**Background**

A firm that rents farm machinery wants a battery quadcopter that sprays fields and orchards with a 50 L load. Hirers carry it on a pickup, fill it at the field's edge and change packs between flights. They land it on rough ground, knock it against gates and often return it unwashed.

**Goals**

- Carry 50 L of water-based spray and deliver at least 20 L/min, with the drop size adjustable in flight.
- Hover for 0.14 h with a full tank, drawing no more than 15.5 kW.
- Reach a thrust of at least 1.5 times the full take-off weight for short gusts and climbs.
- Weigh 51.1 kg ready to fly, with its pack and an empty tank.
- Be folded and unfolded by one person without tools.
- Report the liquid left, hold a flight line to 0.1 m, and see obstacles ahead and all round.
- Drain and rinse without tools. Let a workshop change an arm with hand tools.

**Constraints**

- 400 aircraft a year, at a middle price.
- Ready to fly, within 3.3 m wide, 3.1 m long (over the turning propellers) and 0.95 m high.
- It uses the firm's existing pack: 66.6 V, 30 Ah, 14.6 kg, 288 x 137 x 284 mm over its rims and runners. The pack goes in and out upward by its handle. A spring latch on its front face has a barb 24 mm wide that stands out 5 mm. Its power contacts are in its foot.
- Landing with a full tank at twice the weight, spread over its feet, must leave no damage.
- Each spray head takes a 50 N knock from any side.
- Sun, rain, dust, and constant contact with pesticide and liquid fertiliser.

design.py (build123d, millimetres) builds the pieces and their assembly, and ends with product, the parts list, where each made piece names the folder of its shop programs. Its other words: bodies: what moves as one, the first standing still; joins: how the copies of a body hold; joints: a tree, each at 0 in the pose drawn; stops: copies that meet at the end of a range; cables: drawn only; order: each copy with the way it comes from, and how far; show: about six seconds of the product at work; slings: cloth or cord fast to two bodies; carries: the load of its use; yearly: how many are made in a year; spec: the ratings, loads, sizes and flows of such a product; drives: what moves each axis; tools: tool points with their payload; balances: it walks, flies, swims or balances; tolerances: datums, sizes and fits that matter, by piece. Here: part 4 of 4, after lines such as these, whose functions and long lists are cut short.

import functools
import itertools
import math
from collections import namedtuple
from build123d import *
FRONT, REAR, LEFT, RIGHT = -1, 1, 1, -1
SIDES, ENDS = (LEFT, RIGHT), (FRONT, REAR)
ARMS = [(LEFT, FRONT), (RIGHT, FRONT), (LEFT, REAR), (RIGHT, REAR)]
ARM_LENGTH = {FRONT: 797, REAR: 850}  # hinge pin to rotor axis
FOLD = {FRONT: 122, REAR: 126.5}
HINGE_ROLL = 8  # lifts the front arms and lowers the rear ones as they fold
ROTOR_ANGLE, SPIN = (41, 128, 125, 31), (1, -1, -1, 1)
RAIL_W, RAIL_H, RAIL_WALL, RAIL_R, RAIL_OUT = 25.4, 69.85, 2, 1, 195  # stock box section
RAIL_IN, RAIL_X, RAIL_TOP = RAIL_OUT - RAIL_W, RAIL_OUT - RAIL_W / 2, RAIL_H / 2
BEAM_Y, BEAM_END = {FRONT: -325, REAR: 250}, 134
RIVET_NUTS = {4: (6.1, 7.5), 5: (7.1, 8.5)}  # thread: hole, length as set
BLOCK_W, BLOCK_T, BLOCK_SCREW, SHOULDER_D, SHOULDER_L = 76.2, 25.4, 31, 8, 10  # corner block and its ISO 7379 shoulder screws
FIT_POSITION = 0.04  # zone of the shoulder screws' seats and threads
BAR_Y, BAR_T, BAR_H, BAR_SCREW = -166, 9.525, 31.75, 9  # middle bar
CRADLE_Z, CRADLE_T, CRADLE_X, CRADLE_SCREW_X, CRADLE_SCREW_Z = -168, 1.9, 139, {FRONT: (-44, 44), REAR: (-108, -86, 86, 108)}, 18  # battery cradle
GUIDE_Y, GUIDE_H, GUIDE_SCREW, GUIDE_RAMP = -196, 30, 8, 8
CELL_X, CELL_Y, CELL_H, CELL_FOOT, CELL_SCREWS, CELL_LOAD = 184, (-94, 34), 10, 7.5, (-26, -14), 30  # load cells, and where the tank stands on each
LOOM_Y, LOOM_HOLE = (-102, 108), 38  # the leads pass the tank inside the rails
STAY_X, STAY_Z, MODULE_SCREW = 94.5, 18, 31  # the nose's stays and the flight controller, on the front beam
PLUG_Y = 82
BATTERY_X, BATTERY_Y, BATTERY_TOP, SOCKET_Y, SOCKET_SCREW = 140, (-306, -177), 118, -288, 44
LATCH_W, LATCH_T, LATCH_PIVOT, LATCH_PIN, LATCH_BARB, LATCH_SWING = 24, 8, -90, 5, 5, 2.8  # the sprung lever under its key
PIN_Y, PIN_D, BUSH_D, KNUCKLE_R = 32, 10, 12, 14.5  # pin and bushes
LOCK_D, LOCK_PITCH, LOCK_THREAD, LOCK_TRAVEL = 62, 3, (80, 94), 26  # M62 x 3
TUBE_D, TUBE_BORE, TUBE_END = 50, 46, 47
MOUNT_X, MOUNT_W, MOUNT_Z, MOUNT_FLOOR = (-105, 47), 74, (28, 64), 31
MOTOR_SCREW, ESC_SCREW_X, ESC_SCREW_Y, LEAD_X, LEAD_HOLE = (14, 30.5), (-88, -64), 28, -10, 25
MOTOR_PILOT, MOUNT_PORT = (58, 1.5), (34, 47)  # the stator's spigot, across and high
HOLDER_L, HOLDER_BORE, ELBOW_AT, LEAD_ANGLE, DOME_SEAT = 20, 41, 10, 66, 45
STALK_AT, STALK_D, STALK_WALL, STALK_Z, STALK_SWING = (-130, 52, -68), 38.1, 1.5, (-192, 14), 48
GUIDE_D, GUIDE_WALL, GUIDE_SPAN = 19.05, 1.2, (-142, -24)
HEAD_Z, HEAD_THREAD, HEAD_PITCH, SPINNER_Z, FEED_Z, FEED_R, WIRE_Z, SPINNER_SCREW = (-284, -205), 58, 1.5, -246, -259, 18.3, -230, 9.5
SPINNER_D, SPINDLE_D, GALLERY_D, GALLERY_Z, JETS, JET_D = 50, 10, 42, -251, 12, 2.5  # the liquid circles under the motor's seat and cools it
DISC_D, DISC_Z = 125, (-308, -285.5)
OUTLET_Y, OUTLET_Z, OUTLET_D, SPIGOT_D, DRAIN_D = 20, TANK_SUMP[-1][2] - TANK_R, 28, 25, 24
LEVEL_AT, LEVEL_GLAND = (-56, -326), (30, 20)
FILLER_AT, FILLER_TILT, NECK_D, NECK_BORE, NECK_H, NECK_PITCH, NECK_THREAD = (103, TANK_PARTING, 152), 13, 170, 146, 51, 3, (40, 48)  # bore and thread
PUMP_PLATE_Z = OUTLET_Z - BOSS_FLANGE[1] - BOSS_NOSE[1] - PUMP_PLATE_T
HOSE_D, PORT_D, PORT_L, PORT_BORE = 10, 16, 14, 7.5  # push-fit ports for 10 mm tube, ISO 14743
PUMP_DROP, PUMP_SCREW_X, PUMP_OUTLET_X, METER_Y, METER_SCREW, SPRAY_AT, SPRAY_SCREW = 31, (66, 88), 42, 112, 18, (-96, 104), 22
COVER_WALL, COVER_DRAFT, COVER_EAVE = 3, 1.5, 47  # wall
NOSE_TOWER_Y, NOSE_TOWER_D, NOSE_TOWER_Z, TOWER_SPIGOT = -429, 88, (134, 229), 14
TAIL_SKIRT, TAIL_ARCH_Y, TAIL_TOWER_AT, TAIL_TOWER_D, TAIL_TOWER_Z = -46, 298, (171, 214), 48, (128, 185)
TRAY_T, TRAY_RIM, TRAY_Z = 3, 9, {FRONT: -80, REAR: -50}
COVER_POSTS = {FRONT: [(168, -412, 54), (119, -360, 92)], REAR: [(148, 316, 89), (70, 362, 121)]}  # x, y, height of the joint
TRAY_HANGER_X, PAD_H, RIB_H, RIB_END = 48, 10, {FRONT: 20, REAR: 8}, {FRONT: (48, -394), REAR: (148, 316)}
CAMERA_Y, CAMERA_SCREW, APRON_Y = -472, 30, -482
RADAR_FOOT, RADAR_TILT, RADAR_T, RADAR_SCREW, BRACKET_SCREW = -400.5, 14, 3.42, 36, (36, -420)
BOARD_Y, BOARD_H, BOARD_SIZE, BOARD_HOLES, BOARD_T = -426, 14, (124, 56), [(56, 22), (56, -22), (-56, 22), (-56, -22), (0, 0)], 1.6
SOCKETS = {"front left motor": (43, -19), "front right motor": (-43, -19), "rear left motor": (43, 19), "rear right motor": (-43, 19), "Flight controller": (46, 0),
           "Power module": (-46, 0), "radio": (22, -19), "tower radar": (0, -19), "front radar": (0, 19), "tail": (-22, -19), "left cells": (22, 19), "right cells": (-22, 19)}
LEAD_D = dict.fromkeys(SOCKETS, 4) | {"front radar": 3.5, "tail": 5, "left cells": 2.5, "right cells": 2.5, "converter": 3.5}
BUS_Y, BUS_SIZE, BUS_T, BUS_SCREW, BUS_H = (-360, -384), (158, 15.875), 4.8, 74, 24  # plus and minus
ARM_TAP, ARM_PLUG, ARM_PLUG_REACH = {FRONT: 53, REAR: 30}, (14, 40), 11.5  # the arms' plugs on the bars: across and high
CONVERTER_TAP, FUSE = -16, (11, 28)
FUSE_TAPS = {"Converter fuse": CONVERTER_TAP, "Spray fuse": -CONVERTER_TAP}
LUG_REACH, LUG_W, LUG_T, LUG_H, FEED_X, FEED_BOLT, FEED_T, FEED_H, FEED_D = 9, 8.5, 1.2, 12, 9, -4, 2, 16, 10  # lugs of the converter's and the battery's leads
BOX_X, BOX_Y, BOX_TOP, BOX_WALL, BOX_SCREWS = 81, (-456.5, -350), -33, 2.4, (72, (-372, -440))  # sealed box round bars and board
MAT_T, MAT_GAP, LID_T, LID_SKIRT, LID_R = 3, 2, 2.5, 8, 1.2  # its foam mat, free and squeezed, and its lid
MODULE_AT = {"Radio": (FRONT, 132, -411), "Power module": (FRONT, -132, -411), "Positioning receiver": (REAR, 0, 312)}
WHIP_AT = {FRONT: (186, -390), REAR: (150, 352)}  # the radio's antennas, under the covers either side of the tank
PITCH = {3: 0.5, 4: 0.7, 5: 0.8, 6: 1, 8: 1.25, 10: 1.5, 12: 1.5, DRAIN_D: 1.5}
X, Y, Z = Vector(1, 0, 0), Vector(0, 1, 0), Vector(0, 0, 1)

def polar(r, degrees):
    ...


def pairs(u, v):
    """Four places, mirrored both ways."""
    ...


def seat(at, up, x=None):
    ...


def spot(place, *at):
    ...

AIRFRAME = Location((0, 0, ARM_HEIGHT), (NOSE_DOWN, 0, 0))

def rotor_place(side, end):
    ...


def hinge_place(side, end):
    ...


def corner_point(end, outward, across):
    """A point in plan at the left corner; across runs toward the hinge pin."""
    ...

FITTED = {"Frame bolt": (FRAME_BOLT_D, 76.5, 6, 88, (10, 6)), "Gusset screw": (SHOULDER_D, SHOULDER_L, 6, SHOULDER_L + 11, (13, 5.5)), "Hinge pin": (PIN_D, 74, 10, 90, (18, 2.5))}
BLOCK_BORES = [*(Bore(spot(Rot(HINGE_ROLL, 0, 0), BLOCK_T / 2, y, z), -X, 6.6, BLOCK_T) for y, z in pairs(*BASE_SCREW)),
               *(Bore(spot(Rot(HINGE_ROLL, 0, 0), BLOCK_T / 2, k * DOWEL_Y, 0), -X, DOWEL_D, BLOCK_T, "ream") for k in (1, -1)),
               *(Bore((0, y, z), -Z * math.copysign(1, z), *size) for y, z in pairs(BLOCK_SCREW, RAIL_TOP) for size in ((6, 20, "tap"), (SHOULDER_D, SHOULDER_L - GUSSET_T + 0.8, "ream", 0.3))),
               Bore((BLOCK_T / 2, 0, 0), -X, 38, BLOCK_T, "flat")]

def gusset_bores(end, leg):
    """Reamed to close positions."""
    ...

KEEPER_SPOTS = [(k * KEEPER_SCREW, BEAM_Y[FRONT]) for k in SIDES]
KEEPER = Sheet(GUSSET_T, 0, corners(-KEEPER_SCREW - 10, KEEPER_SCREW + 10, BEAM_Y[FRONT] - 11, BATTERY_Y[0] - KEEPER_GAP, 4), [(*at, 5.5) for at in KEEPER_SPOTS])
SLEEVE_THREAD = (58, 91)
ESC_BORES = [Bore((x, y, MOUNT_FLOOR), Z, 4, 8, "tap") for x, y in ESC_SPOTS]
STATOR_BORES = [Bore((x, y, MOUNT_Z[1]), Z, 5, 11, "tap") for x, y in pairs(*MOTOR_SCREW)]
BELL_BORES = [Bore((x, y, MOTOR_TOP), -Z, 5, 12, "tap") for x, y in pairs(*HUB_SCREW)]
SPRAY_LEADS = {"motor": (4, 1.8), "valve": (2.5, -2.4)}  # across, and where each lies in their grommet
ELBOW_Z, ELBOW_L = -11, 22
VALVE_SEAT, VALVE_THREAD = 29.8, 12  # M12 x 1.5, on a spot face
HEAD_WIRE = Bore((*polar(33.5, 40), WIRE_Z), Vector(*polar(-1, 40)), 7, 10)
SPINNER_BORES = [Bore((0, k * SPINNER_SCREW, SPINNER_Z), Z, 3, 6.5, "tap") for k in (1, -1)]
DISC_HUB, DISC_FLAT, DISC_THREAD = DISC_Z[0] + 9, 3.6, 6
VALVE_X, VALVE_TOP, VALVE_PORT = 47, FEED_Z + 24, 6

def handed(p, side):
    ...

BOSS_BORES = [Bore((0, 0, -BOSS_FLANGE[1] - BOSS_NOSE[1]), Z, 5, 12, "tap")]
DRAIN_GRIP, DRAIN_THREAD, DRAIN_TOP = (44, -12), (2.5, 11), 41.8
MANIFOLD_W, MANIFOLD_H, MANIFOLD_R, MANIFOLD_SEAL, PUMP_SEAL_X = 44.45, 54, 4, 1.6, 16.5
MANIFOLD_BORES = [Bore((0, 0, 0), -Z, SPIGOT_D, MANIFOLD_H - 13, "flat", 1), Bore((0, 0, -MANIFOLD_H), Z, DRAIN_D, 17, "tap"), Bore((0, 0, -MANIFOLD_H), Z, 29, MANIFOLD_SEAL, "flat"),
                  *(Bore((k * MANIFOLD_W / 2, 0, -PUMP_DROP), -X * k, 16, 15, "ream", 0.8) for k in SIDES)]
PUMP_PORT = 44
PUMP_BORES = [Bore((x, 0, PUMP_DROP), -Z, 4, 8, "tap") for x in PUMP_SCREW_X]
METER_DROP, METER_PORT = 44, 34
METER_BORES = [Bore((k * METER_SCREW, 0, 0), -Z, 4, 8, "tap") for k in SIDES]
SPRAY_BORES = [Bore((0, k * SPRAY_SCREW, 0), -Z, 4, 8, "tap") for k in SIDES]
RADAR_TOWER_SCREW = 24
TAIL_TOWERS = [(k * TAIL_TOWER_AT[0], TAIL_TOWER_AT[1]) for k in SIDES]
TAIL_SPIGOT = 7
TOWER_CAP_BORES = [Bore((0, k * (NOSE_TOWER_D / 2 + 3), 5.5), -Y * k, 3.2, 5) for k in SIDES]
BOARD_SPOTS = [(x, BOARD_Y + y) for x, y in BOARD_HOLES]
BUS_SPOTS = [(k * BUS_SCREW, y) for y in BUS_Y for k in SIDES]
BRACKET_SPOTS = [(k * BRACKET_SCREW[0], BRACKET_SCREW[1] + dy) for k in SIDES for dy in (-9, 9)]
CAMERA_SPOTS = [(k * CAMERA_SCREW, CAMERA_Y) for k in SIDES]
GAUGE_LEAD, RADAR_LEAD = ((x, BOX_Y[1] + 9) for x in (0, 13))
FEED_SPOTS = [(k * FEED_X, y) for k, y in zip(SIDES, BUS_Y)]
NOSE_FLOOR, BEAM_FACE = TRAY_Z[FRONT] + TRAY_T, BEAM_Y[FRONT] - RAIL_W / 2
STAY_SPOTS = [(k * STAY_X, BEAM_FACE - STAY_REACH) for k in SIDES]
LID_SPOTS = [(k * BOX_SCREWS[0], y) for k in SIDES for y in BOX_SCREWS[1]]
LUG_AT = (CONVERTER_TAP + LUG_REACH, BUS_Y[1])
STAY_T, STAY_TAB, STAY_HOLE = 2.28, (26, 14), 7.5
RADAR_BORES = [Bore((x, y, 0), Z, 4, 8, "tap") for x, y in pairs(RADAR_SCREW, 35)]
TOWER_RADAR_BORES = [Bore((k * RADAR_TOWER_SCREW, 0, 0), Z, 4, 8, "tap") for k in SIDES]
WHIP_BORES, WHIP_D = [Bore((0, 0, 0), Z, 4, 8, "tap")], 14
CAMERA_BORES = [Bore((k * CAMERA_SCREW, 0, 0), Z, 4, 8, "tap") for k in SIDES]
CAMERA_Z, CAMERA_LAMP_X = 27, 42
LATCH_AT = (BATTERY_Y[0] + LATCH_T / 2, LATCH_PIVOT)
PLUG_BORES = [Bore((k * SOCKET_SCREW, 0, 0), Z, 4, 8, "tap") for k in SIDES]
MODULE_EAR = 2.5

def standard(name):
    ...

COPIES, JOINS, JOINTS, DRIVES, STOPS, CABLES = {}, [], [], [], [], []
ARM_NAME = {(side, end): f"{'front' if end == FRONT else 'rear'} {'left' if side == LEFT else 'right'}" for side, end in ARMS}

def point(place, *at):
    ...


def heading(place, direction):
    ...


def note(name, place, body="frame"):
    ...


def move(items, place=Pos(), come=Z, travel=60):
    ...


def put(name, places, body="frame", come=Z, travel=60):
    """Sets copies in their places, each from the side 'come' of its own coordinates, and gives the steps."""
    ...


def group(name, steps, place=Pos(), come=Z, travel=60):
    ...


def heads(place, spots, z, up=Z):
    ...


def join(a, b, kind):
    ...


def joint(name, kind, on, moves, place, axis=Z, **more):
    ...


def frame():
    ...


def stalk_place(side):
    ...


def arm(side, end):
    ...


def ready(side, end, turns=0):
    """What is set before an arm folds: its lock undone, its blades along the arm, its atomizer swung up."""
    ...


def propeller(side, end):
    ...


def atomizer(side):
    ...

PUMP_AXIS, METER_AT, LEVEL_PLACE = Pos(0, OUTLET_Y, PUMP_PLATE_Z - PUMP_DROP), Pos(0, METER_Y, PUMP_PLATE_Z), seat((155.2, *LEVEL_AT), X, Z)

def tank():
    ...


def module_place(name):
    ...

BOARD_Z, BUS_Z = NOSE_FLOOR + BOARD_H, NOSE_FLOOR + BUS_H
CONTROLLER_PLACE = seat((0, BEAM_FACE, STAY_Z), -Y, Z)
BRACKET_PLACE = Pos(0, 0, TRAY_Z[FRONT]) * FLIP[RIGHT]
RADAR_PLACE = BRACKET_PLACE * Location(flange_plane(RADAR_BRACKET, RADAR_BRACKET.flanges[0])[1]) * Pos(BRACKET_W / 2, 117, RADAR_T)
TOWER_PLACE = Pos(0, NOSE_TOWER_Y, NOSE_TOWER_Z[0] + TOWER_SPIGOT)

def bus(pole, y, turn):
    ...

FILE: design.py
def bay(end):
    """The nose or the tail: the steps for its tray with what it carries, and those for its cover."""
    which = "Nose" if end == FRONT else "Tail"
    steps, lid = put(f"{which} tray", Pos()), put(f"{which} cover", Pos())
    if end == FRONT:
        radar = put("Radar bracket", BRACKET_PLACE) + put("Front radar", RADAR_PLACE, travel=30) + put("Unit screw", heads(RADAR_PLACE, pairs(RADAR_SCREW, 35), -RADAR_T, -Z))
        camera = Pos(0, CAMERA_Y, NOSE_FLOOR)
        steps += put("Camera", camera) + put("Unit screw", heads(Pos(), CAMERA_SPOTS, TRAY_Z[end], -Z))
        for name, x, y, z in (("Camera lens", 0, -32, 0), *(("Lamp lens", k * CAMERA_LAMP_X, -17, -4) for k in SIDES)):
            steps += put(name, camera * seat((x, y, CAMERA_Z + z), -Y))
            join(name, "Camera", "glue")
        steps += group("front radar", radar, come=-Z) + put("Bracket screw", heads(Pos(), BRACKET_SPOTS, NOSE_FLOOR))  # their heads are bedded in sealant
        steps += put("M4 lock nut", heads(Pos(), BRACKET_SPOTS, TRAY_Z[end] - RADAR_T, -Z), travel=10)
        steps += move([note("Tray stay", seat((k * (STAY_X + 2 * STAY_T + STAY_HOLE), BEAM_FACE, NOSE_FLOOR), X * -k, -Y if k == LEFT else Z)) for k in SIDES])
        steps += put("Bracket screw", heads(Pos(), STAY_SPOTS, NOSE_FLOOR + STAY_T)) + put("M4 lock nut", heads(Pos(), STAY_SPOTS, TRAY_Z[end], -Z), travel=10)
        for place in heads(Pos(), FEED_SPOTS, TRAY_Z[end], -Z):
            steps += put("Feed grommet", place, travel=15)
            join("Feed grommet", "Nose tray", "press")
        steps += put("Carrier board", Pos(0, BOARD_Y, BOARD_Z)) + put("Board screw", heads(Pos(), BOARD_SPOTS, BOARD_Z + BOARD_T))
        steps += bus("Plus", BUS_Y[0], 0) + bus("Minus", BUS_Y[1], 180) + put("Bus screw", heads(Pos(), BUS_SPOTS, BUS_Z + BUS_T))
        lid += put("Tower radar", TOWER_PLACE) + put("Unit screw", heads(TOWER_PLACE, [(k * RADAR_TOWER_SCREW, 0) for k in SIDES], -COVER_WALL, -Z))
        cap = TOWER_PLACE * Pos(0, 0, -TOWER_SPIGOT)
        lid += put("Radar cap", cap, travel=110) + put("Board screw", [cap * seat(bore.at, -bore.along) * Pos(0, 0, -0.1) for bore in TOWER_CAP_BORES])
    else:
        for at in TAIL_TOWERS:
            lid += put("Antenna", Pos(*at, TAIL_TOWER_Z[0] + TAIL_SPIGOT)) + put("Antenna cap", Pos(*at, TAIL_TOWER_Z[0]), travel=70)
            join("Antenna", "Tail cover", "glue")
            join("Antenna cap", "Tail cover", "glue")
    for name in (name for name in MODULE_AT if MODULE_AT[name][0] == end):
        steps += put(name, module_place(name)) + put("Board screw", heads(module_place(name), [(0, k * MODULE_SCREW) for k in SIDES], MODULE_EAR))
    steps += put("Radio antenna", Pos(*WHIP_AT[end], TRAY_Z[end] + TRAY_T)) + put("Unit screw", heads(Pos(), [WHIP_AT[end]], TRAY_Z[end], -Z))
    steps = group(f"{which} tray", steps, come=Y * end, travel=200)
    steps += put("Tray screw", heads(Pos(), [(k * TRAY_HANGER_X, BEAM_Y[end]) for k in SIDES], -RAIL_TOP - TRAY_T, -Z))
    if end == FRONT:  # the box is shut once the frame's leads are plugged in; the cover comes down ahead of the camera, and slides back over it
        steps += put("Beam screw", [seat((k * STAY_X, BEAM_FACE - STAY_T, STAY_Z), -Y) for k in SIDES])
        steps += put("Box seal", Pos(0, 0, BOX_TOP + MAT_GAP - MAT_T)) + put("Box lid", Pos(0, 0, BOX_TOP + MAT_GAP)) + put("Bus screw", heads(Pos(), LID_SPOTS, BOX_TOP + MAT_GAP + LID_T))
        steps += put("Flight controller", CONTROLLER_PLACE) + put("Beam screw", heads(CONTROLLER_PLACE, [(0, k * MODULE_SCREW) for k in SIDES], MODULE_EAR))
        lid = [{"group": "Nose cover", "steps": lid}, {"put": ["@Nose cover"], "path": [heading(Pos(), Y * -12), heading(Pos(), Z * 240)]}]
    else:
        lid = group("Tail cover", lid, travel=240)
    return steps, lid + put("Cover screw", [seat((k * x, y, z - TRAY_T), -Z) for x, y, z in COVER_POSTS[end] for k in SIDES], travel=190)


def battery():
    """The pack goes in switched off, and the keeper is set to its barb. With its key pressed, it is lifted out by its handle."""
    steps = move([note("Battery", Pos(), "battery"), note("Battery latch", Pos(), "battery latch")], travel=320)
    steps += put("Latch keeper", Pos(0, 0, RAIL_TOP)) + put("Cradle screw", heads(Pos(), KEEPER_SPOTS, RAIL_TOP + KEEPER.t))
    joint("battery", "slide", "frame", "battery", Pos(0, sum(BATTERY_Y) / 2, 0), range=[0, 320], comes_out=True, after={"battery latch": LATCH_SWING}, holds_by="hand")
    joint("battery latch", "hinge", "battery", "battery latch", Pos(0, *LATCH_AT), -X, range=[0, LATCH_SWING], holds_by=["Battery latch-1", "Battery-1"])
    STOPS.append({"joint": "battery", "at": 0, "between": ["Battery-1", "Battery cradle-1"]})
    STOPS.extend({"joint": "battery latch", "at": at, "between": ["Battery latch-1", "Battery-1"]} for at in (0, LATCH_SWING))
    return steps


ORDER = frame() + [step for at in ARMS for step in arm(*at)] + tank()
(NOSE_STEPS, NOSE_COVER_STEPS), (TAIL_STEPS, TAIL_COVER_STEPS) = map(bay, ENDS)
ORDER += NOSE_STEPS + TAIL_STEPS + atomizer(LEFT) + atomizer(RIGHT) + battery() + NOSE_COVER_STEPS + TAIL_COVER_STEPS + [step for at in ARMS for step in propeller(*at)]


# ---------------------------------------------------------------- cables and hoses

def on(body, place, *points):
    return [(body, spot(AIRFRAME * place, *p)) for p in points]


def fixed(*points, side=LEFT):
    return on("frame", Pos(), *(handed(p, side) for p in points))


def cable(d, colour, path):
    """A run through corners, each rounded to a little over three diameters."""
    legs = [(b - a).normalized() for (_, a), (_, b) in zip(path, path[1:])]
    through = [(*path[0], legs[0])]
    for (body, p), before, after in zip(path[1:], legs, legs[1:]):
        reach = 3.1 * d * math.tan(math.radians(before.get_angle(after)) / 2)
        through += [(body, p - before * reach, before), (body, p + after * reach, after)] if reach > 0.8 else [(body, p, after)]
    through.append((*path[-1], legs[-1]))
    CABLES.append({"d": d, "finish": colour, "through": [[body, [round(v, 2) for v in p], [round(v, 4) for v in along]] for body, p, along in through]})


BLACK, RED, HOSE = "black rubber", "#b02018 rubber", "#d8d8d8 plastic"
BUS_TOP, BOARD_TOP = BUS_Z + BUS_T, BOARD_Z + BOARD_T
SPRAY_Z = PUMP_PLATE_Z - 14


def socket(name, z=BOARD_TOP):
    return SOCKETS[name][0], BOARD_Y + SOCKETS[name][1], z


def from_nose(x, y, z, level):
    """From a terminal in the nose, over the front corner toward the left rail."""
    lane = 38 + level / 2
    return [(x, y, z), (x, y, lane), *([(min(max(x + 16, -60), 80), -352, lane)] if y < BUS_Y[1] else []), (128, -330, lane), (158, -290, lane), (160, -258, lane)]


def through_rail(level):
    """Over the battery's guide, then past the tank inside the left rail."""
    beside, inside, z, (front, rear) = RAIL_IN - 5, RAIL_IN + 6.7, level - 33, LOOM_Y
    return [(beside, GUIDE_Y - 14, level), (beside, BAR_Y + 8, level), (beside, front - 26, z), (beside, front - 8, z), (inside, front + 8, z), (inside, rear - 8, z), (beside, rear + 8, z), (beside, rear + 34, z)]


def slack(amplitude, z, step=45):
    """Waves in an arm's tube. The fold draws 56 to 68 of each run, and these give 65 or more."""
    return [(x, amplitude * (-1) ** k, z) for k, x in enumerate(range(150, 700, step))]


def arm_wires(side, end):
    body, at = f"{ARM_NAME[side, end]} arm", rotor_place(side, end)
    root = at * Pos(-ARM_LENGTH[end], 0, 0) * Rot(side * HINGE_ROLL, 0, 0)
    plus, minus = ((ARM_TAP[end], y, BUS_TOP + ARM_PLUG[1]) for y in BUS_Y)
    signal = socket(f"{ARM_NAME[LEFT, end]} motor")
    for d, colour, shift, (y, z), start, level in ((6.5, RED, 6.2, (3.3, 6), plus, 34.5), (6.5, BLACK, -0.6, (-3.3, 6), minus, 27.5), (4, BLACK, -6.4, (0, 10.2), signal, 21.5)):
        if end == FRONT:
            lead = fixed(start, (*start[:2], 58), *([(78, -372, 58)] if start == signal else []), (118, -337 + shift, 58), side=side) + on("frame", root, (-72, side * shift, 54))
        else:
            lead = fixed(*from_nose(*start, level), *through_rail(level), (154, 168, 54), side=side) + on("frame", root, (-70, side * shift, 54))
        cable(d, colour, lead + on("frame", root, (-38, side * shift, 52), (-17, side * y, z), (2, side * y, z)) + on(body, root, (112, side * y, z), *slack(14, 7 + shift))
              + on(body, at, (-60, shift, 7), (LEAD_X, shift, 7), (LEAD_X, shift, MOUNT_FLOOR)))
    cable(14, BLACK, on("frame", root, (-9, 0, 6.5), (2, 0, 6.5)) + on(body, root, (108, 0, 6.5)))  # spiral wrap: it guards the three, and feeds them back into the tube
    for shift in (-8, 0, 8):
        cable(5, BLACK, on(body, at, (6, shift, 45), (23, shift, 45), (23, shift, MOUNT_Z[1] - MOTOR_PILOT[1])))
    cable(2.5, BLACK, on(body, at, (LEAD_X + 7, 0, MOUNT_FLOOR), (LEAD_X + 7, 0, 5), (TUBE_END + HOLDER_L + 1, 0, 5)))

def spray_lines(side):
    name, at, hinge, low = ARM_NAME[side, REAR], rotor_place(side, REAR), hinge_place(side, REAR), stalk_place(side)
    body, stalk, up, root, tip = f"{name} arm", f"{name} stalk", -side, at * Pos(-ARM_LENGTH[REAR], 0, 0), TUBE_END + ELBOW_AT
    pump_z, meter_z, x, guide = PUMP_PLATE_Z - PUMP_DROP, PUMP_PLATE_Z - METER_DROP, PUMP_OUTLET_X, (STALK_D + GUIDE_D) / 2
    cable(HOSE_D, HOSE, fixed((x, OUTLET_Y - PUMP_PORT + PORT_L, pump_z), (x, -62, pump_z), (x, -62, pump_z - 66), (x, 10, pump_z - 66), (x, 60, meter_z), (x, METER_Y - METER_PORT + PORT_L, meter_z), side=side))

    def to_arm(inward):
        """Up the tank's back, and round the hinge pin at the hose's own bending radius."""
        path = fixed((x, 246 + inward, meter_z), (x + 20, 246 + inward, -150), (176, 108, -110 + inward), (218, 112, -30 + inward / 3), side=side)
        return path + on("frame", hinge, (inward - 35, 60, 0), (inward - 27, 1 + inward, up * -3), (8, 1 + inward, up * -5)) + on(body, hinge, (100, inward, up * -9))

    def down_stalk(u, v):
        return on(body, low, (88, v, 21 - u), (guide + u, v, 21 - u)) + on(stalk, low, (guide + u, v, -150))

    cable(HOSE_D, HOSE, fixed((x, METER_Y + METER_PORT - PORT_L, meter_z), side=side) + to_arm(0) + on(body, root, *slack(18, -8.5, 43)) + on(body, at, (-100, 0, ELBOW_Z), (tip - ELBOW_L + PORT_L, 0, ELBOW_Z)))
    cable(HOSE_D, HOSE, on(body, at, (tip, 0, ELBOW_Z - ELBOW_L + PORT_L), (tip, 0, -74), (-10, -side * 42, -54)) + down_stalk(0, -2.4)
          + on(stalk, low, (VALVE_X, 0, -184), (VALVE_X, 0, VALVE_TOP + VALVE_PORT - PORT_L)))
    out, wire = Vector(0, *polar(1, LEAD_ANGLE - 90)), -HEAD_WIRE.along
    ends = {"motor": down_stalk(0, 5.2) + on(stalk, low, wire * 48 - Z * 190, wire * 48 + Z * WIRE_Z, wire * SPINNER_D / 2 + Z * WIRE_Z),
            "valve": down_stalk(5, 3.6) + on(stalk, low, (VALVE_X, 10, -184), (VALVE_X, 10, VALVE_TOP))}
    for (unit, (d, shift)), inward in zip(SPRAY_LEADS.items(), (7.5, 11.5)):
        start, hole = (SPRAY_AT[0] + side * inward, SPRAY_AT[1] + 32, SPRAY_Z), X * (tip + shift)
        cable(d, BLACK, fixed(start, (start[0], 175, SPRAY_Z)) + to_arm(inward) + on(body, root, *slack(16, shift - 2))
              + on(body, at, (-100, 0, -3), hole + out, hole + out * 46, (34, 44, -62), (-12, -side * 42, -62)) + ends[unit])
    lane, level = SPRAY_AT[0] + 14 + side * 6, SPRAY_Z - 4
    to_pump = [(lane, 58, level), (0, 62, level), (86, 62, pump_z), (86, OUTLET_Y + 25, pump_z)] if side == LEFT else [(lane, OUTLET_Y + 21, level)]
    cable(4, BLACK, fixed((lane, SPRAY_AT[1] - 32, level), *to_pump))


def from_board(name, z, *points):
    cable(LEAD_D[name], BLACK, fixed(socket(name), socket(name, z), *points))


def onto(name, u, v, high, z):
    """Down onto the top of a module."""
    at = spot(module_place(name), u, v, high)
    return (at.X, at.Y, z), at


def nose_wires():
    low, face, radio = CRADLE_Z + 24, SOCKET_Y - 14, module_place("Radio")
    for (x, y), colour in zip(FEED_SPOTS, (RED, BLACK)):
        cable(FEED_D, colour, fixed((2 * x, face, low), (x, y, low), (x, y, BUS_Z - FEED_H)))
    cable(3.5, BLACK, fixed((0, face, low), (*GAUGE_LEAD, low), (*GAUGE_LEAD, STAY_Z - 23)))
    for x, lane, inlet in zip(FUSE_TAPS.values(), (-395, -401), ((5, 16), (13, 10))):
        cable(LEAD_D["converter"], RED, fixed((x, BUS_Y[0], BUS_TOP + FUSE[1]), (x, BUS_Y[0], -9), (x, lane, -9), *onto("Power module", *inlet, 30, -9)))
    cable(LEAD_D["converter"], BLACK, fixed((*LUG_AT, BUS_TOP + LUG_H), (*LUG_AT, -4), (-30, -399, -4), *onto("Power module", -3, 12, 30, -4)))
    from_board("Flight controller", STAY_Z, (8, -395, STAY_Z), (8, BEAM_FACE - 22, STAY_Z))
    from_board("Power module", -12, *onto("Power module", 13, -15, 30, -12))
    from_board("radio", -12, (60, -432, -12), *onto("Radio", -11, -12, 24, -12))
    from_board("tower radar", 40, (0, NOSE_TOWER_Y, 100), TOWER_PLACE.position)
    from_board("front radar", -14, (*RADAR_LEAD, -14), (*RADAR_LEAD, -98), (28, -370, -125), spot(RADAR_PLACE, 0, 0, -24), RADAR_PLACE.position)
    cable(4, BLACK, fixed((62, CAMERA_Y - 2, -54), (98, CAMERA_Y - 2, -54)) + on("frame", radio, (-14, -42, 13), (-14, -25, 13)))
    (x, y), (u, v), tail_z = WHIP_AT[FRONT], WHIP_AT[REAR], TRAY_Z[REAR] + TRAY_T + 16
    cable(3, BLACK, fixed((radio.position.X + 23, y, NOSE_FLOOR + 16), (x - WHIP_D / 2, y, NOSE_FLOOR + 16)))
    cable(3, BLACK, fixed(*from_nose(*spot(radio, -3, -4, 24), 46), *through_rail(46), (148, 180, 62), (120, 262, 62), (120, v, tail_z), (u - WHIP_D / 2, v, tail_z)))


def frame_wires():
    cable(LEAD_D["tail"], BLACK, fixed(*from_nose(*handed(socket("tail"), RIGHT), 41.5), *through_rail(41.5), (140, 190, 58), *onto("Positioning receiver", 0, 4, 18, 58), side=RIGHT))
    z = RAIL_TOP + CELL_FOOT / 2
    for k in SIDES:
        x, y = k * TAIL_TOWER_AT[0], TAIL_TOWER_AT[1]
        cable(3, BLACK, fixed((x, y, TAIL_TOWER_Z[0] + TAIL_SPIGOT - 8), (x, y, 76), *onto("Positioning receiver", k * 10, -12, 18, 76)))
        cable(2.5, BLACK, fixed((CELL_X, CELL_Y[1] - 34, z), (CELL_X, -14, z), (RAIL_IN, -40, z), (RAIL_IN, CELL_Y[0] - 14, z), (CELL_X - 10, CELL_Y[0] - 20, z), side=k))
        cable(LEAD_D["left cells"], BLACK, fixed(*from_nose(*socket("left cells"), 46), (170, -200, 48), (CELL_X, -150, z), (CELL_X, CELL_Y[0] - 34, z), side=k))
    *lane, (x, y, z) = through_rail(41.5)
    under = -RAIL_TOP - 12
    cable(6, BLACK, fixed(*from_nose(*spot(module_place("Power module"), -11, 0, 30), 41.5), *lane, (x, y + 8, z), (x, y + 8, under), (x, PLUG_Y + 36, under), (RAIL_X - 3, PLUG_Y + 20, under), (RAIL_X - 3, PLUG_Y + 11, under)))
    cable(6, BLACK, fixed((RAIL_X, PLUG_Y, -RAIL_TOP - 52), (RAIL_X, PLUG_Y, -112), (150, 140, -140), (70, 244, -250), (0, 258, -330), (SPRAY_AT[0], 200, SPRAY_Z), (SPRAY_AT[0], SPRAY_AT[1] + 32, SPRAY_Z)))
    cable(3, BLACK, fixed((SPRAY_AT[0] + 26, METER_Y, SPRAY_Z), (-54, METER_Y, SPRAY_Z)))
    x, y, z = spot(LEVEL_PLACE, 0, -LEVEL_GLAND[1], LEVEL_GLAND[0])
    cable(5, BLACK, fixed((x, y, z), (x, y + 40, z), (168, 56, -300), (140, 104, -320), (90, 150, -400), (-40, 160, SPRAY_Z), (SPRAY_AT[0] + 18, 160, SPRAY_Z), (SPRAY_AT[0] + 18, SPRAY_AT[1] + 32, SPRAY_Z)))


for at in ARMS:
    arm_wires(*at)
for at in SIDES:
    spray_lines(at)
nose_wires()
frame_wires()


# ---------------------------------------------------------------- pieces

def threads(bores):
    return [{"male": False, "d": b.d, "pitch": PITCH[b.d], "from": list(Vector(b.at)), "to": list(Vector(b.at) + b.along * b.depth)} for b in bores if b.kind == "tap"]


def thread(male, d, pitch, start, end):
    return {"male": male, "d": d, "pitch": pitch, "from": list(start), "to": list(end)}


def made(material, finish, **more):
    return {"material": material, "finish": finish, **more}


def bought(name, material, finish, grams, bores=(), **more):
    return {"bought": name, "material": material, "finish": finish, "grams": grams, **({"threads": threads(bores)} if bores else {}), **more}


def fitted(piece, name, finish, grams):
    _, grip, d, length, _ = FITTED[piece]
    return {piece: bought(name, "stainless steel 420", finish, grams, threads=[thread(True, d, PITCH[d], (0, 0, -grip - 1), (0, 0, -length))])}


ALLOY, EXTRUDED, SHEET_ALLOY, NYLON, ACETAL = "aluminium 6061-T6", "aluminium 6063-T6", "aluminium 5052-H32", "PA6-GF30", "acetal (POM)"
DARK, POWDER, DARK_PLASTIC, GREY, WHITE = "#161616 anodised", "#161616 paint", "#161616 plastic", "#9ba0b0 plastic", "#f4f4f2 plastic"
MOTOR, SPINNER = "brushless outrunner motor 134 x 60, 60 rpm/V, 80 V 9000 W", "sealed brushless atomizer motor 50 x 42, 100 V 500 W, with driver"
PACK = "lithium battery pack 18S 66.6 V 30 Ah with spring latch, switch, protection board, thermistor and CAN gauge"
MADE = {
    **dict.fromkeys(("Side rail", "Cross beam", "Middle bar", "Corner block", "Front leg socket", "Rear leg socket", "Front leg plate", "Rear leg plate", "Front gusset", "Rear gusset",
                     "Hinge base", "Motor mount", "Mount clamp", "Hub", "Hub cap", "Lamp holder", "Stalk", "Hose guide"), made(ALLOY, DARK)),
    **dict.fromkeys(("Left skid", "Right skid", "Front crossbar", "Rear crossbar"), made(EXTRUDED, POWDER)),
    **dict.fromkeys(("Leg collar", "Atomizer collar"), made(EXTRUDED, DARK)),
    **dict.fromkeys(("Battery cradle", "Stalk yoke", "Radar bracket", "Pump plate"), made(SHEET_ALLOY, DARK)),
    **dict.fromkeys(("Arm clip", "Bar end", "Nose tray", "Tail tray"), made(NYLON, DARK_PLASTIC)),
    **dict.fromkeys(("Battery guide", "Atomizer disc", "Stalk plug"), made(ACETAL, DARK_PLASTIC)),
    **dict.fromkeys(("Nose cover", "Tail cover", "Radar cap", "Antenna cap"), made("ASA", GREY)),
    **dict.fromkeys(("Foot", "Tether", "Tether ring"), made("rubber EPDM", BLACK)),
    **dict.fromkeys(("Cap gasket", "Box seal"), made("foam", BLACK)),  # closed-cell EPDM
    "Arm socket": made(ALLOY, DARK, threads=[thread(True, LOCK_D, LOCK_PITCH, (LOCK_THREAD[0], 0, 0), (LOCK_THREAD[1], 0, 0))]),
    "Lock sleeve": made(ALLOY, DARK, threads=[thread(False, LOCK_D, LOCK_PITCH, (0, 0, SLEEVE_THREAD[0]), (0, 0, SLEEVE_THREAD[1]))]),
    "Lamp dome": made("PC", "clear"),
    "Atomizer hood": made(ACETAL, DARK_PLASTIC, threads=[thread(False, HEAD_THREAD, HEAD_PITCH, (0, 0, HEAD_Z[1] - 14), (0, 0, HEAD_Z[1]))]),
    "Atomizer body": made(ALLOY, DARK, threads=[thread(True, HEAD_THREAD, HEAD_PITCH, (0, 0, HEAD_Z[1] - 11), (0, 0, HEAD_Z[1]))]),
    "Tank": made("HDPE", WHITE),
    "Filler neck": made("HDPE", WHITE, threads=[thread(True, NECK_D, NECK_PITCH, *((0, 0, z) for z in NECK_THREAD))]),
    "Filler cap": made("PP", DARK_PLASTIC, threads=[thread(False, NECK_D, NECK_PITCH, *((0, 0, z) for z in NECK_THREAD))]),
    "Filler strainer": made("PP", DARK_PLASTIC),
    "Outlet strainer": made(ACETAL, DARK_PLASTIC, threads=[thread(True, DRAIN_D, PITCH[DRAIN_D], *((0, 0, z) for z in DRAIN_THREAD))]),
    "Manifold": made(ACETAL, DARK_PLASTIC, threads=threads(MANIFOLD_BORES)),
    "Bus bar": made("copper", "tin"),
    "Carrier board": made("FR4", "green paint"),
    "Latch keeper": made(ALLOY, DARK),
    "Tank outlet": made("HDPE", WHITE),
    "Feed ring": made(ACETAL, DARK_PLASTIC),
    "Box lid": made(NYLON, DARK_PLASTIC),
    "Tray stay": made(SHEET_ALLOY, DARK),
}
BOUGHT = {
    "Front arm tube": bought("woven carbon fibre tube 50 x 46 x 788, cut and slotted to order", "carbon fibre", "#2b2c2e plastic", 365),
    "Rear arm tube": bought("woven carbon fibre tube 50 x 46 x 841, cut and slotted to order", "carbon fibre", "#2b2c2e plastic", 390),
    **fitted("Frame bolt", "hardened close-tolerance bolt M6 x 88, ground shank 6 x 76.5", "#1c1c1c stainless steel", 22),
    **fitted("Gusset screw", "hardened shoulder screw ISO 7379, shoulder 8 x 10, thread M6", "stainless steel", 11),
    **fitted("Hinge pin", "hardened close-tolerance bolt M10 x 90, ground shank 10 x 74, low head", "stainless steel", 58),
    "Pin nut": bought("flanged lock nut M10", "stainless steel", "#1c1c1c stainless steel", 13, threads=[thread(False, PIN_D, PITCH[PIN_D], (0, 0, 0), (0, 0, 8))]),
    "Disc spring": bought("disc spring DIN 2093, 23 x 10.2 x 1.25, free height 1.9", "stainless spring steel 301", "#1c1c1c stainless steel", 3.3),
    "Thrust sleeve": bought("hardened and ground sleeve 14 x 10 x 12.5", "stainless steel 420", "stainless steel", 7),
    "Friction washer": bought("friction lining washer 18.2 x 29 x 1.5", "bakelite", DARK_PLASTIC, 1),
    "Tube rivet": bought("countersunk blind rivet 4 x 10", "stainless steel", "stainless steel", 1.2),
    "Clip catch": bought("push-in rubber bumper 14 x 5.4 for a 4 mm hole", "rubber EPDM", BLACK, 0.9),
    "Rail grommet": bought("open grommet 34 for a 38 mm hole", "rubber EPDM", BLACK, 2),
    "Hinge bush": bought("flanged PTFE-lined bronze bush 10 x 12 x 17", "phosphor bronze", "bronze", 6),
    "Motor stator": bought(MOTOR, "aluminium", DARK, 1480, STATOR_BORES),
    "Motor bell": bought(MOTOR, "steel", DARK, 880, BELL_BORES),
    "Motor bearing": bought(MOTOR, "steel", "steel", 39),
    "Motor circlip": bought(MOTOR, "spring steel", "blackened steel", 1),
    "Speed controller": bought("potted sensorless speed controller 18S 100 V 200 A, CAN, with lamp output", "aluminium", DARK, 420, ESC_BORES),
    "CCW blade": bought("folding propeller blade 55 x 25 in, anticlockwise, carbon-filled nylon", "PA6", "#262626 plastic", 350),
    "CW blade": bought("folding propeller blade 55 x 25 in, clockwise, carbon-filled nylon", "PA6", "#262626 plastic", 350),
    "Blade washer": bought("nylon thrust washer 12.2 x 30 x 1", "PA6", DARK_PLASTIC, 0.8),
    "Wave washer": bought("three-wave spring washer 13 x 24 x 0.3, free height 1.15, 100 N at 0.8", "stainless spring steel 301", "stainless steel", 0.75, flexible=True),
    "Arm lamp": bought("LED position lamp 12 V 1 W", "PC", "white plastic", 6),
    "Hose elbow": bought("push-fit elbow for 10 mm hose", "PA6", "white plastic", 6),
    "Grommet": bought("grommet for a 4 mm cable in a 7 mm hole", "rubber EPDM", BLACK, 0.4),
    "Twin grommet": bought("grommet for two cables in a 10 mm hole", "rubber EPDM", BLACK, 0.7),
    "Feed grommet": bought("sealing grommet for a 10 mm cable in a 13 mm hole", "rubber EPDM", BLACK, 0.7),
    "Blanking plug": bought("blanking plug for a 16 mm hole", "rubber EPDM", BLACK, 2),
    "Crush sleeve": bought("spacer tube 8 x 5.3 x 23.4, cut to order", "aluminium 6061-T6", "aluminium", 1.8),
    "Frame sleeve": bought("press-fit spacer tube 10 x 6 x 69.85, cut to order", "aluminium 6061-T6", "aluminium", 9.5),
    "Stop sleeve": bought("spacer tube 8 x 5.3 x 38.2, cut to order", "aluminium 6061-T6", DARK, 2.9),
    "Pivot sleeve": bought("hardened and ground sleeve 12 x 8.1 x 20.8, sold with the blade", "stainless steel 420", "stainless steel", 10),
    **{f"M{d} rivet nut": bought(f"knurled flush rivet nut M{d}", "stainless steel", "stainless steel", d / 3.5, threads=[thread(False, d, PITCH[d], (0, 0, -RAIL_WALL - 0.5), (0, 0, -length))])
       for d, (_, length) in RIVET_NUTS.items()},
    "Lead grommet": bought("sleeve grommet 21 for a 25 mm hole", "rubber EPDM", BLACK, 3),
    "Branch lug": bought("upright crimp lug M4, to 10 mm2", "copper", "tin", 3),
    "Plus plug": bought("sealed single-pole connector 100 V 150 A with bus bar terminal, key A", "copper", "#b02018 plastic", 14),
    "Minus plug": bought("sealed single-pole connector 100 V 150 A with bus bar terminal, key B", "copper", DARK_PLASTIC, 14),
    **{name: bought(f"sealed stud-mount fuse 125 V DC {amps} A", "PA6", DARK_PLASTIC, 8, threads=[thread(True, 4, PITCH[4], (0, 0, 0), (0, 0, 0.3 - BUS_T))])
       for name, amps in zip(FUSE_TAPS, (25, 30))},
    "Battery lug": bought("upright crimp lug M6, 35 mm2", "copper", "tin", 10),
    "Atomizer motor": bought(SPINNER, "aluminium", DARK, 200, SPINNER_BORES),
    "Atomizer shaft": bought(SPINNER, "stainless steel", "stainless steel", 130, threads=[thread(True, DISC_THREAD, PITCH[DISC_THREAD], (0, 0, DISC_Z[0]), (0, 0, DISC_HUB + 2))]),
    "Spray valve": bought("solenoid valve 12 V 4 W, FKM seals, push-fit inlet, swivelling stainless nipple M12 x 1.5", "PP", DARK_PLASTIC, 55,
                          threads=[thread(True, VALVE_THREAD, PITCH[VALVE_THREAD], (VALVE_SEAT - 8, 0, FEED_Z), (VALVE_SEAT, 0, FEED_Z))]),
    "Left pump": bought("magnet-coupled impeller pump 12 L/min 100 V 120 W, push-fit outlet, left hand", "PP", DARK_PLASTIC, 380, PUMP_BORES),
    "Right pump": bought("magnet-coupled impeller pump 12 L/min 100 V 120 W, push-fit outlet, right hand", "PP", DARK_PLASTIC, 380, PUMP_BORES),
    "Flow meter": bought("two-channel magnetic flow meter 12 V 1 W, push-fit ports", "PP", DARK_PLASTIC, 190, METER_BORES),
    "Spray controller": bought("potted spray controller 100 V 30 A, CAN, with 12 V outputs and sealed plugs", "aluminium", DARK, 130, SPRAY_BORES),
    "Level switch": bought("side-entry float switch 16", "PP", DARK_PLASTIC, 30),
    "Switch seal": bought("compression seal 16 for a 22 mm hole", "rubber FKM", BLACK, 5),
    "Vent valve": bought("push-in breather valve for a 12 mm hole", "rubber FKM", BLACK, 3),
    "Load cell": bought("digital beam load cell 50 kg, for tension and compression", "aluminium", DARK, 32),
    "Tank boss": bought("spin-weld boss with a blind brass insert M5", "HDPE", WHITE, 6, BOSS_BORES),
    "Tank plug": bought("sealed six-pole connector 100 V 30 A, two power and four signal poles", "PA6", DARK_PLASTIC, 25, threads=[thread(True, 4, 0.7, (0, 0, 0), (0, 0, 8))]),
    "Battery": bought(PACK, "PC", "#8d8a86 plastic", 14530),
    "Battery latch": bought(PACK, NYLON, "#8d8a86 plastic", 70),
    "Battery socket": bought("keyed blade socket 100 V 300 A, 600 A for 10 s, with signal contacts", "PA6", DARK_PLASTIC, 140, PLUG_BORES),
    "Flight controller": bought("sealed flight controller with damped gyroscopes, accelerometers and barometer, 5 V 4 W", "aluminium", DARK, 90),
    "Power module": bought("potted converter 100 V to 12 V 8 A, with a 30 A feed-through for the spray rail", "aluminium", DARK, 140),
    "Positioning receiver": bought("sealed two-antenna RTK receiver 12 V 3 W", "aluminium", DARK, 70),
    "Radio": bought("sealed control and video radio 2.4 GHz, with a powered camera port and two antenna ports, 12 V 8 W", "aluminium", DARK, 90),
    "Radio antenna": bought("dipole antenna 2.4 GHz with coaxial lead", "ABS", DARK_PLASTIC, 12, WHIP_BORES),
    "Antenna": bought("helical GNSS antenna", "ABS", DARK_PLASTIC, 22),
    "Front radar": bought("obstacle radar 24 GHz, 12 V 3 W", "PC", DARK_PLASTIC, 190, RADAR_BORES),
    "Tower radar": bought("all-round radar 77 GHz, 12 V 6 W", "PC", DARK_PLASTIC, 260, TOWER_RADAR_BORES),
    "Camera": bought("camera with two LED lamps, 12 V 10 W", "aluminium", DARK, 160, CAMERA_BORES),
    "Camera lens": bought("glass lens 15", "glass", "#8a8d92 plastic", 1.5),
    "Lamp lens": bought("glass lens 20", "glass", "#8a8d92 plastic", 2.5),
}
# Screws that end in metal are set with medium threadlocker.
STANDARD = {
    "Hinge dowel": "ISO2338 4x10", "Stop screw": "ISO4026 M4x8", "Hinge screw": "ISO4762 M6x40", "Bar screw": "ISO7380 M5x40", "Cradle screw": "ISO7380 M5x12",
    "Guide screw": "ISO4762 M4x25", "Clip screw": "ISO7380 M5x16", "Cell screw": "ISO7380 M4x16", "Leg bolt": "ISO7380 M5x45", "Collar bolt": "ISO7380 M5x20",
    "Unit screw": "ISO7380 M4x8", "Tray screw": "ISO7380 M5x12", "Motor screw": "ISO4762 M5x45", "Clamp screw": "ISO4762 M5x50", "Locating screw": "ISO4762 M5x16",
    "Pinch screw": "ISO4762 M5x16", "Hub screw": "ISO7380 M5x40", "Pivot bolt": "ISO7380 M8x35", "Yoke screw": "ISO7380 M5x10", "Stalk bolt": "ISO7380 M6x55",
    "Stop bolt": "ISO7380 M5x55", "Spinner screw": "ISO4762 M3x40", "Cross screw": "TAPPING 3.5x9.5", "Board screw": "TAPPING 2.9x9.5", "Cover screw": "TAPPING 4.2x16",
    "M5 lock nut": "ISO10511 M5", "M6 lock nut": "ISO10511 M6", "Disc nut": "ISO10511 M6", "Buffer": "FOOT 10x4",
    "Bracket screw": "ISO7380 M4x12", "M4 lock nut": "ISO10511 M4", "Terminal bolt": "ISO7380 M6x16", "Lug screw": "ISO7380 M4x6", "Bus screw": "TAPPING 2.9x13",
    "Tank screw": "ISO4762 M5x16", "Plate screw": "ISO7380 M5x12", "Beam screw": "ISO7380 M4x10",
    "Outlet ring": "ORING 22x1.5", "Gallery ring": "ORING 26x2", "Lock ring": "ORING 56x2", "Pump ring": "ORING 13x1.5", "Manifold ring": "ORING 24x2",
}
BRIGHT = ("Pivot bolt", "Clip screw", "Bar screw", "Collar bolt", "Disc nut")


def located(face, bores):
    """The shoulder screws' seats and threads, placed from the face that seats and from the first two seats."""
    foot = lambda bore: [round(c, 2) for c in Vector(bore.at) + bore.along * (bore.depth - 2)]
    seats = [{"at": foot(bore), "size": "H7", "position": FIT_POSITION} for bore in bores if bore.d == SHOULDER_D]
    threads = [{"at": foot(bore), "position": FIT_POSITION} for bore in bores if bore.kind == "tap"]
    return {"general": "ISO 2768-mK", "datums": [list(face), *(hole["at"] for hole in seats[:2])], "features": seats + threads}


TOLERANCES = {"Corner block": located((0, 0, RAIL_TOP), sorted(BLOCK_BORES, key=lambda bore: bore.along.Z)),
              **{f"{which} {name}": located((*corner_point(end, -BLOCK_T / 2, 0), 0), gusset_bores(end, leg))
                 for end, which in zip(ENDS, ("Front", "Rear")) for leg, name in ((False, "gusset"), (True, "leg plate"))}}


def folder(name):
    return name.lower().replace(" ", "_")


def copies(name):
    piece = standard(STANDARD[name]) if name in STANDARD else globals()[f"make_{folder(name)}"]()
    return [place * piece for place, _ in COPIES[name]]


def bodies():
    found = {"frame": []}
    for name, placed in COPIES.items():
        for k, (_, body) in enumerate(placed, 1):
            found.setdefault(body, []).append(f"{name}-{k}")
    return found


SHOW_TURNS = 4


def running(turns):
    """The discs turn clockwise from above, so that their motors' reaction screws each atomizer's body into its hood."""
    return {**{f"{ARM_NAME[at]} rotor": 360 * turns * spin for at, spin in zip(ARMS, SPIN)}, **{f"{ARM_NAME[side, REAR]} disc": -1080 * turns for side in SIDES}}


def folding(end):
    return [{"move": ready(LEFT, end, SHOW_TURNS) | ready(RIGHT, end, SHOW_TURNS), "seconds": 0.6},
            {"move": {f"{ARM_NAME[side, end]} fold": FOLD[end] for side in SIDES}, "seconds": 1}]


if __name__ == "__main__":
    assembly = Compound(children=[
        *copies("Side rail"),  # Side rail
        *copies("Frame sleeve"),  # Frame sleeve
        *copies("Rail grommet"),  # Rail grommet
        *copies("M4 rivet nut"),  # M4 rivet nut
        *copies("M5 rivet nut"),  # M5 rivet nut
        *copies("Middle bar"),  # Middle bar
        *copies("Battery cradle"),  # Battery cradle
        *copies("Cradle screw"),  # Cradle screw
        *copies("Battery socket"),  # Battery socket
        *copies("Unit screw"),  # Unit screw
        *copies("Battery guide"),  # Battery guide
        *copies("Guide screw"),  # Guide screw
        *copies("Crush sleeve"),  # Crush sleeve
        *copies("Bar screw"),  # Bar screw
        *copies("Cross beam"),  # Cross beam
        *copies("Front gusset"),  # Front gusset
        *copies("Corner block"),  # Corner block
        *copies("Hinge dowel"),  # Hinge dowel
        *copies("Hinge base"),  # Hinge base
        *copies("Hinge screw"),  # Hinge screw
        *copies("Gusset screw"),  # Gusset screw
        *copies("Rear gusset"),  # Rear gusset
        *copies("Frame bolt"),  # Frame bolt
        *copies("Left skid"),  # Left skid
        *copies("Foot"),  # Foot
        *copies("Leg collar"),  # Leg collar
        *copies("Front leg plate"),  # Front leg plate
        *copies("Front leg socket"),  # Front leg socket
        *copies("Leg bolt"),  # Leg bolt
        *copies("M5 lock nut"),  # M5 lock nut
        *copies("Rear leg plate"),  # Rear leg plate
        *copies("Rear leg socket"),  # Rear leg socket
        *copies("Right skid"),  # Right skid
        *copies("M6 lock nut"),  # M6 lock nut
        *copies("Front crossbar"),  # Front crossbar
        *copies("Bar end"),  # Bar end
        *copies("Cross screw"),  # Cross screw
        *copies("Collar bolt"),  # Collar bolt
        *copies("Rear crossbar"),  # Rear crossbar
        *copies("Arm clip"),  # Arm clip
        *copies("Clip screw"),  # Clip screw
        *copies("Clip catch"),  # Clip catch
        *copies("Buffer"),  # Buffer
        *copies("Load cell"),  # Load cell
        *copies("Cell screw"),  # Cell screw
        *copies("Tank plug"),  # Tank plug
        *copies("Arm socket"),  # Arm socket
        *copies("Hinge bush"),  # Hinge bush
        *copies("Friction washer"),  # Friction washer
        *copies("Front arm tube"),  # Front arm tube
        *copies("Tube rivet"),  # Tube rivet
        *copies("Lock sleeve"),  # Lock sleeve
        *copies("Lock ring"),  # Lock ring
        *copies("Stop screw"),  # Stop screw
        *copies("Motor mount"),  # Motor mount
        *copies("Lead grommet"),  # Lead grommet
        *copies("Speed controller"),  # Speed controller
        *copies("Motor stator"),  # Motor stator
        *copies("Motor bell"),  # Motor bell
        *copies("Motor bearing"),  # Motor bearing
        *copies("Motor circlip"),  # Motor circlip
        *copies("Motor screw"),  # Motor screw
        *copies("Mount clamp"),  # Mount clamp
        *copies("Clamp screw"),  # Clamp screw
        *copies("Locating screw"),  # Locating screw
        *copies("Lamp holder"),  # Lamp holder
        *copies("Blanking plug"),  # Blanking plug
        *copies("Twin grommet"),  # Twin grommet
        *copies("Arm lamp"),  # Arm lamp
        *copies("Lamp dome"),  # Lamp dome
        *copies("Thrust sleeve"),  # Thrust sleeve
        *copies("Hinge pin"),  # Hinge pin
        *copies("Disc spring"),  # Disc spring
        *copies("Pin nut"),  # Pin nut
        *copies("Rear arm tube"),  # Rear arm tube
        *copies("Atomizer collar"),  # Atomizer collar
        *copies("Pinch screw"),  # Pinch screw
        *copies("Hose elbow"),  # Hose elbow
        *copies("Manifold"),  # Manifold
        *copies("Left pump"),  # Left pump
        *copies("Pump ring"),  # Pump ring
        *copies("Right pump"),  # Right pump
        *copies("Manifold ring"),  # Manifold ring
        *copies("Outlet strainer"),  # Outlet strainer
        *copies("Pump plate"),  # Pump plate
        *copies("Flow meter"),  # Flow meter
        *copies("Spray controller"),  # Spray controller
        *copies("Tank"),  # Tank
        *copies("Filler neck"),  # Filler neck
        *copies("Tank outlet"),  # Tank outlet
        *copies("Tank boss"),  # Tank boss
        *copies("Outlet ring"),  # Outlet ring
        *copies("Plate screw"),  # Plate screw
        *copies("Tether ring"),  # Tether ring
        *copies("Filler strainer"),  # Filler strainer
        *copies("Filler cap"),  # Filler cap
        *copies("Cap gasket"),  # Cap gasket
        *copies("Tether"),  # Tether
        *copies("Vent valve"),  # Vent valve
        *copies("Tank screw"),  # Tank screw
        *copies("Switch seal"),  # Switch seal
        *copies("Level switch"),  # Level switch
        *copies("Nose tray"),  # Nose tray
        *copies("Nose cover"),  # Nose cover
        *copies("Radar bracket"),  # Radar bracket
        *copies("Front radar"),  # Front radar
        *copies("Camera"),  # Camera
        *copies("Camera lens"),  # Camera lens
        *copies("Lamp lens"),  # Lamp lens
        *copies("Bracket screw"),  # Bracket screw
        *copies("M4 lock nut"),  # M4 lock nut
        *copies("Tray stay"),  # Tray stay
        *copies("Feed grommet"),  # Feed grommet
        *copies("Carrier board"),  # Carrier board
        *copies("Board screw"),  # Board screw
        *copies("Bus bar"),  # Bus bar
        *copies("Battery lug"),  # Battery lug
        *copies("Terminal bolt"),  # Terminal bolt
        *copies("Converter fuse"),  # Converter fuse
        *copies("Spray fuse"),  # Spray fuse
        *copies("Plus plug"),  # Plus plug
        *copies("Lug screw"),  # Lug screw
        *copies("Branch lug"),  # Branch lug
        *copies("Minus plug"),  # Minus plug
        *copies("Bus screw"),  # Bus screw
        *copies("Box seal"),  # Box seal
        *copies("Box lid"),  # Box lid
        *copies("Tower radar"),  # Tower radar
        *copies("Radar cap"),  # Radar cap
        *copies("Radio"),  # Radio
        *copies("Power module"),  # Power module
        *copies("Radio antenna"),  # Radio antenna
        *copies("Tray screw"),  # Tray screw
        *copies("Flight controller"),  # Flight controller
        *copies("Beam screw"),  # Beam screw
        *copies("Cover screw"),  # Cover screw
        *copies("Tail tray"),  # Tail tray
        *copies("Tail cover"),  # Tail cover
        *copies("Antenna"),  # Antenna
        *copies("Antenna cap"),  # Antenna cap
        *copies("Positioning receiver"),  # Positioning receiver
        *copies("Stalk yoke"),  # Stalk yoke
        *copies("Yoke screw"),  # Yoke screw
        *copies("Atomizer body"),  # Atomizer body
        *copies("Atomizer motor"),  # Atomizer motor
        *copies("Atomizer shaft"),  # Atomizer shaft
        *copies("Feed ring"),  # Feed ring
        *copies("Gallery ring"),  # Gallery ring
        *copies("Spinner screw"),  # Spinner screw
        *copies("Grommet"),  # Grommet
        *copies("Spray valve"),  # Spray valve
        *copies("Atomizer hood"),  # Atomizer hood
        *copies("Atomizer disc"),  # Atomizer disc
        *copies("Disc nut"),  # Disc nut
        *copies("Stalk"),  # Stalk
        *copies("Hose guide"),  # Hose guide
        *copies("Stalk plug"),  # Stalk plug
        *copies("Stop sleeve"),  # Stop sleeve
        *copies("Stalk bolt"),  # Stalk bolt
        *copies("Stop bolt"),  # Stop bolt
        *copies("Battery"),  # Battery
        *copies("Battery latch"),  # Battery latch
        *copies("Latch keeper"),  # Latch keeper
        *copies("Hub"),  # Hub
        *copies("Pivot sleeve"),  # Pivot sleeve
        *copies("Wave washer"),  # Wave washer
        *copies("Blade washer"),  # Blade washer
        *copies("CCW blade"),  # CCW blade
        *copies("Hub cap"),  # Hub cap
        *copies("Pivot bolt"),  # Pivot bolt
        *copies("Hub screw"),  # Hub screw
        *copies("CW blade"),  # CW blade
    ])

product = {
    "name": "50 L spraying quadcopter",
    "yearly": 400,
    "balances": True,
    "pieces": {**{name: {"folder": folder(name), **piece} for name, piece in MADE.items()}, **BOUGHT,
               **{name: {"bought": size, "finish": BLACK if size.startswith(("FOOT", "ORING")) else "stainless steel" if name in BRIGHT else "#1c1c1c stainless steel",
                         **({"material": "rubber FKM"} if size.startswith("ORING") else {})} for name, size in STANDARD.items()}},
    "bodies": bodies(),
    "joins": JOINS,
    "joints": JOINTS,
    "stops": STOPS,
    "tolerances": TOLERANCES,
    "slings": [["Tether-1", "frame", "cap"]],
    # A rotor lifts 267 N at 1735 rpm and 15.6 N m in a loaded hover, and 446 N at 2245 rpm and 27 N m: 1.7 times the take-off weight.
    # That takes 170 A in each motor, and 125 A for each from the half-empty pack at 57 V. The controllers are set to stop at this torque.
    # A disc turns 14,000 rpm at a trickle, and 4150 rpm on its rated torque at its full 12 L/min.
    "drives": DRIVES,
    "tools": [{"on": "Tank-1", "at": point(Pos(), 0, 0, -130), "payload_kg": 50}],

    # Battery rail, 66.6 V (75.6 V full), 200 A in a loaded hover, 500 A for seconds: pack with its switch and protection, socket, two 35 mm2 leads, two bus bars in the sealed box.
    #   Each rotor motor: its own 200 A speed controller, by an 8 AWG pair from keyed plugs on the bars and a CAN lead from the carrier board; three phase leads; no brake or encoder.
    #   Each position lamp: the 12 V output of that controller.
    #   Power module: through a 25 A fuse on the plus bar. The pack's gauge: signal contacts in the socket, and a CAN lead to the flight controller.
    # Spray rail, 66.6 V, through a 30 A fuse of its own on the plus bar: the power module's feed-through, a 14 AWG pair, tank plug, spray controller.
    #   Each pump, valve and atomizer motor, the flow meter and the level switch: a lead of its own from the spray controller.
    # 12 V rail, 8 A from the power module: carrier board, with fused branches and CAN to radio, both radars, receiver and load cells.
    #   Camera: one lead from the radio, for its supply and its video. Coaxial leads: two dipoles to the radio, two GNSS antennas to the receiver.
    # 5 V rail, 1 A from the carrier board: flight controller.
    # Stop: the radio's command cuts the controllers; the pack's switch isolates everything.
    "cables": CABLES,
    "carries": [{"on": ["Tank-1"], "newtons": 500}],
    "order": ORDER,
    "show": [{"move": running(SHOW_TURNS), "seconds": 3, "steady": True}, *folding(FRONT), *folding(REAR)],
    "spec": {"grams": 36500 + 14600, "volts": 66.6, "watts": 15500, "run_hours": 0.14,
             "loads": [{"on": f"Motor stator-{k}", "newtons": 446, "way": heading(Pos(), Z)} for k in (1, 3)],
             "flows": [{"of": "water", "bar": 0.05, "in": point(Pos(), 0, OUTLET_Y, OUTLET_Z), "out": point(PUMP_AXIS, 0, 0, 0), "bore": 10},
                       {"of": "water", "bar": 0.05, "in": point(PUMP_AXIS, 0, 0, 0), "out": point(PUMP_AXIS, PUMP_SEAL_X, 0, 0), "bore": 3},  # each of the strainer's holes
                       *({"of": "water", "bar": 0.5, "in": point(stalk_place(side), VALVE_X, 0, VALVE_TOP), "out": point(stalk_place(side), -FEED_R, 0, z), "bore": bore}
                         for side in SIDES for z, bore in ((HEAD_Z[0] + 10, 5), (HEAD_Z[0] + 1, 2)))]},  # round the gallery, and through each jet
}
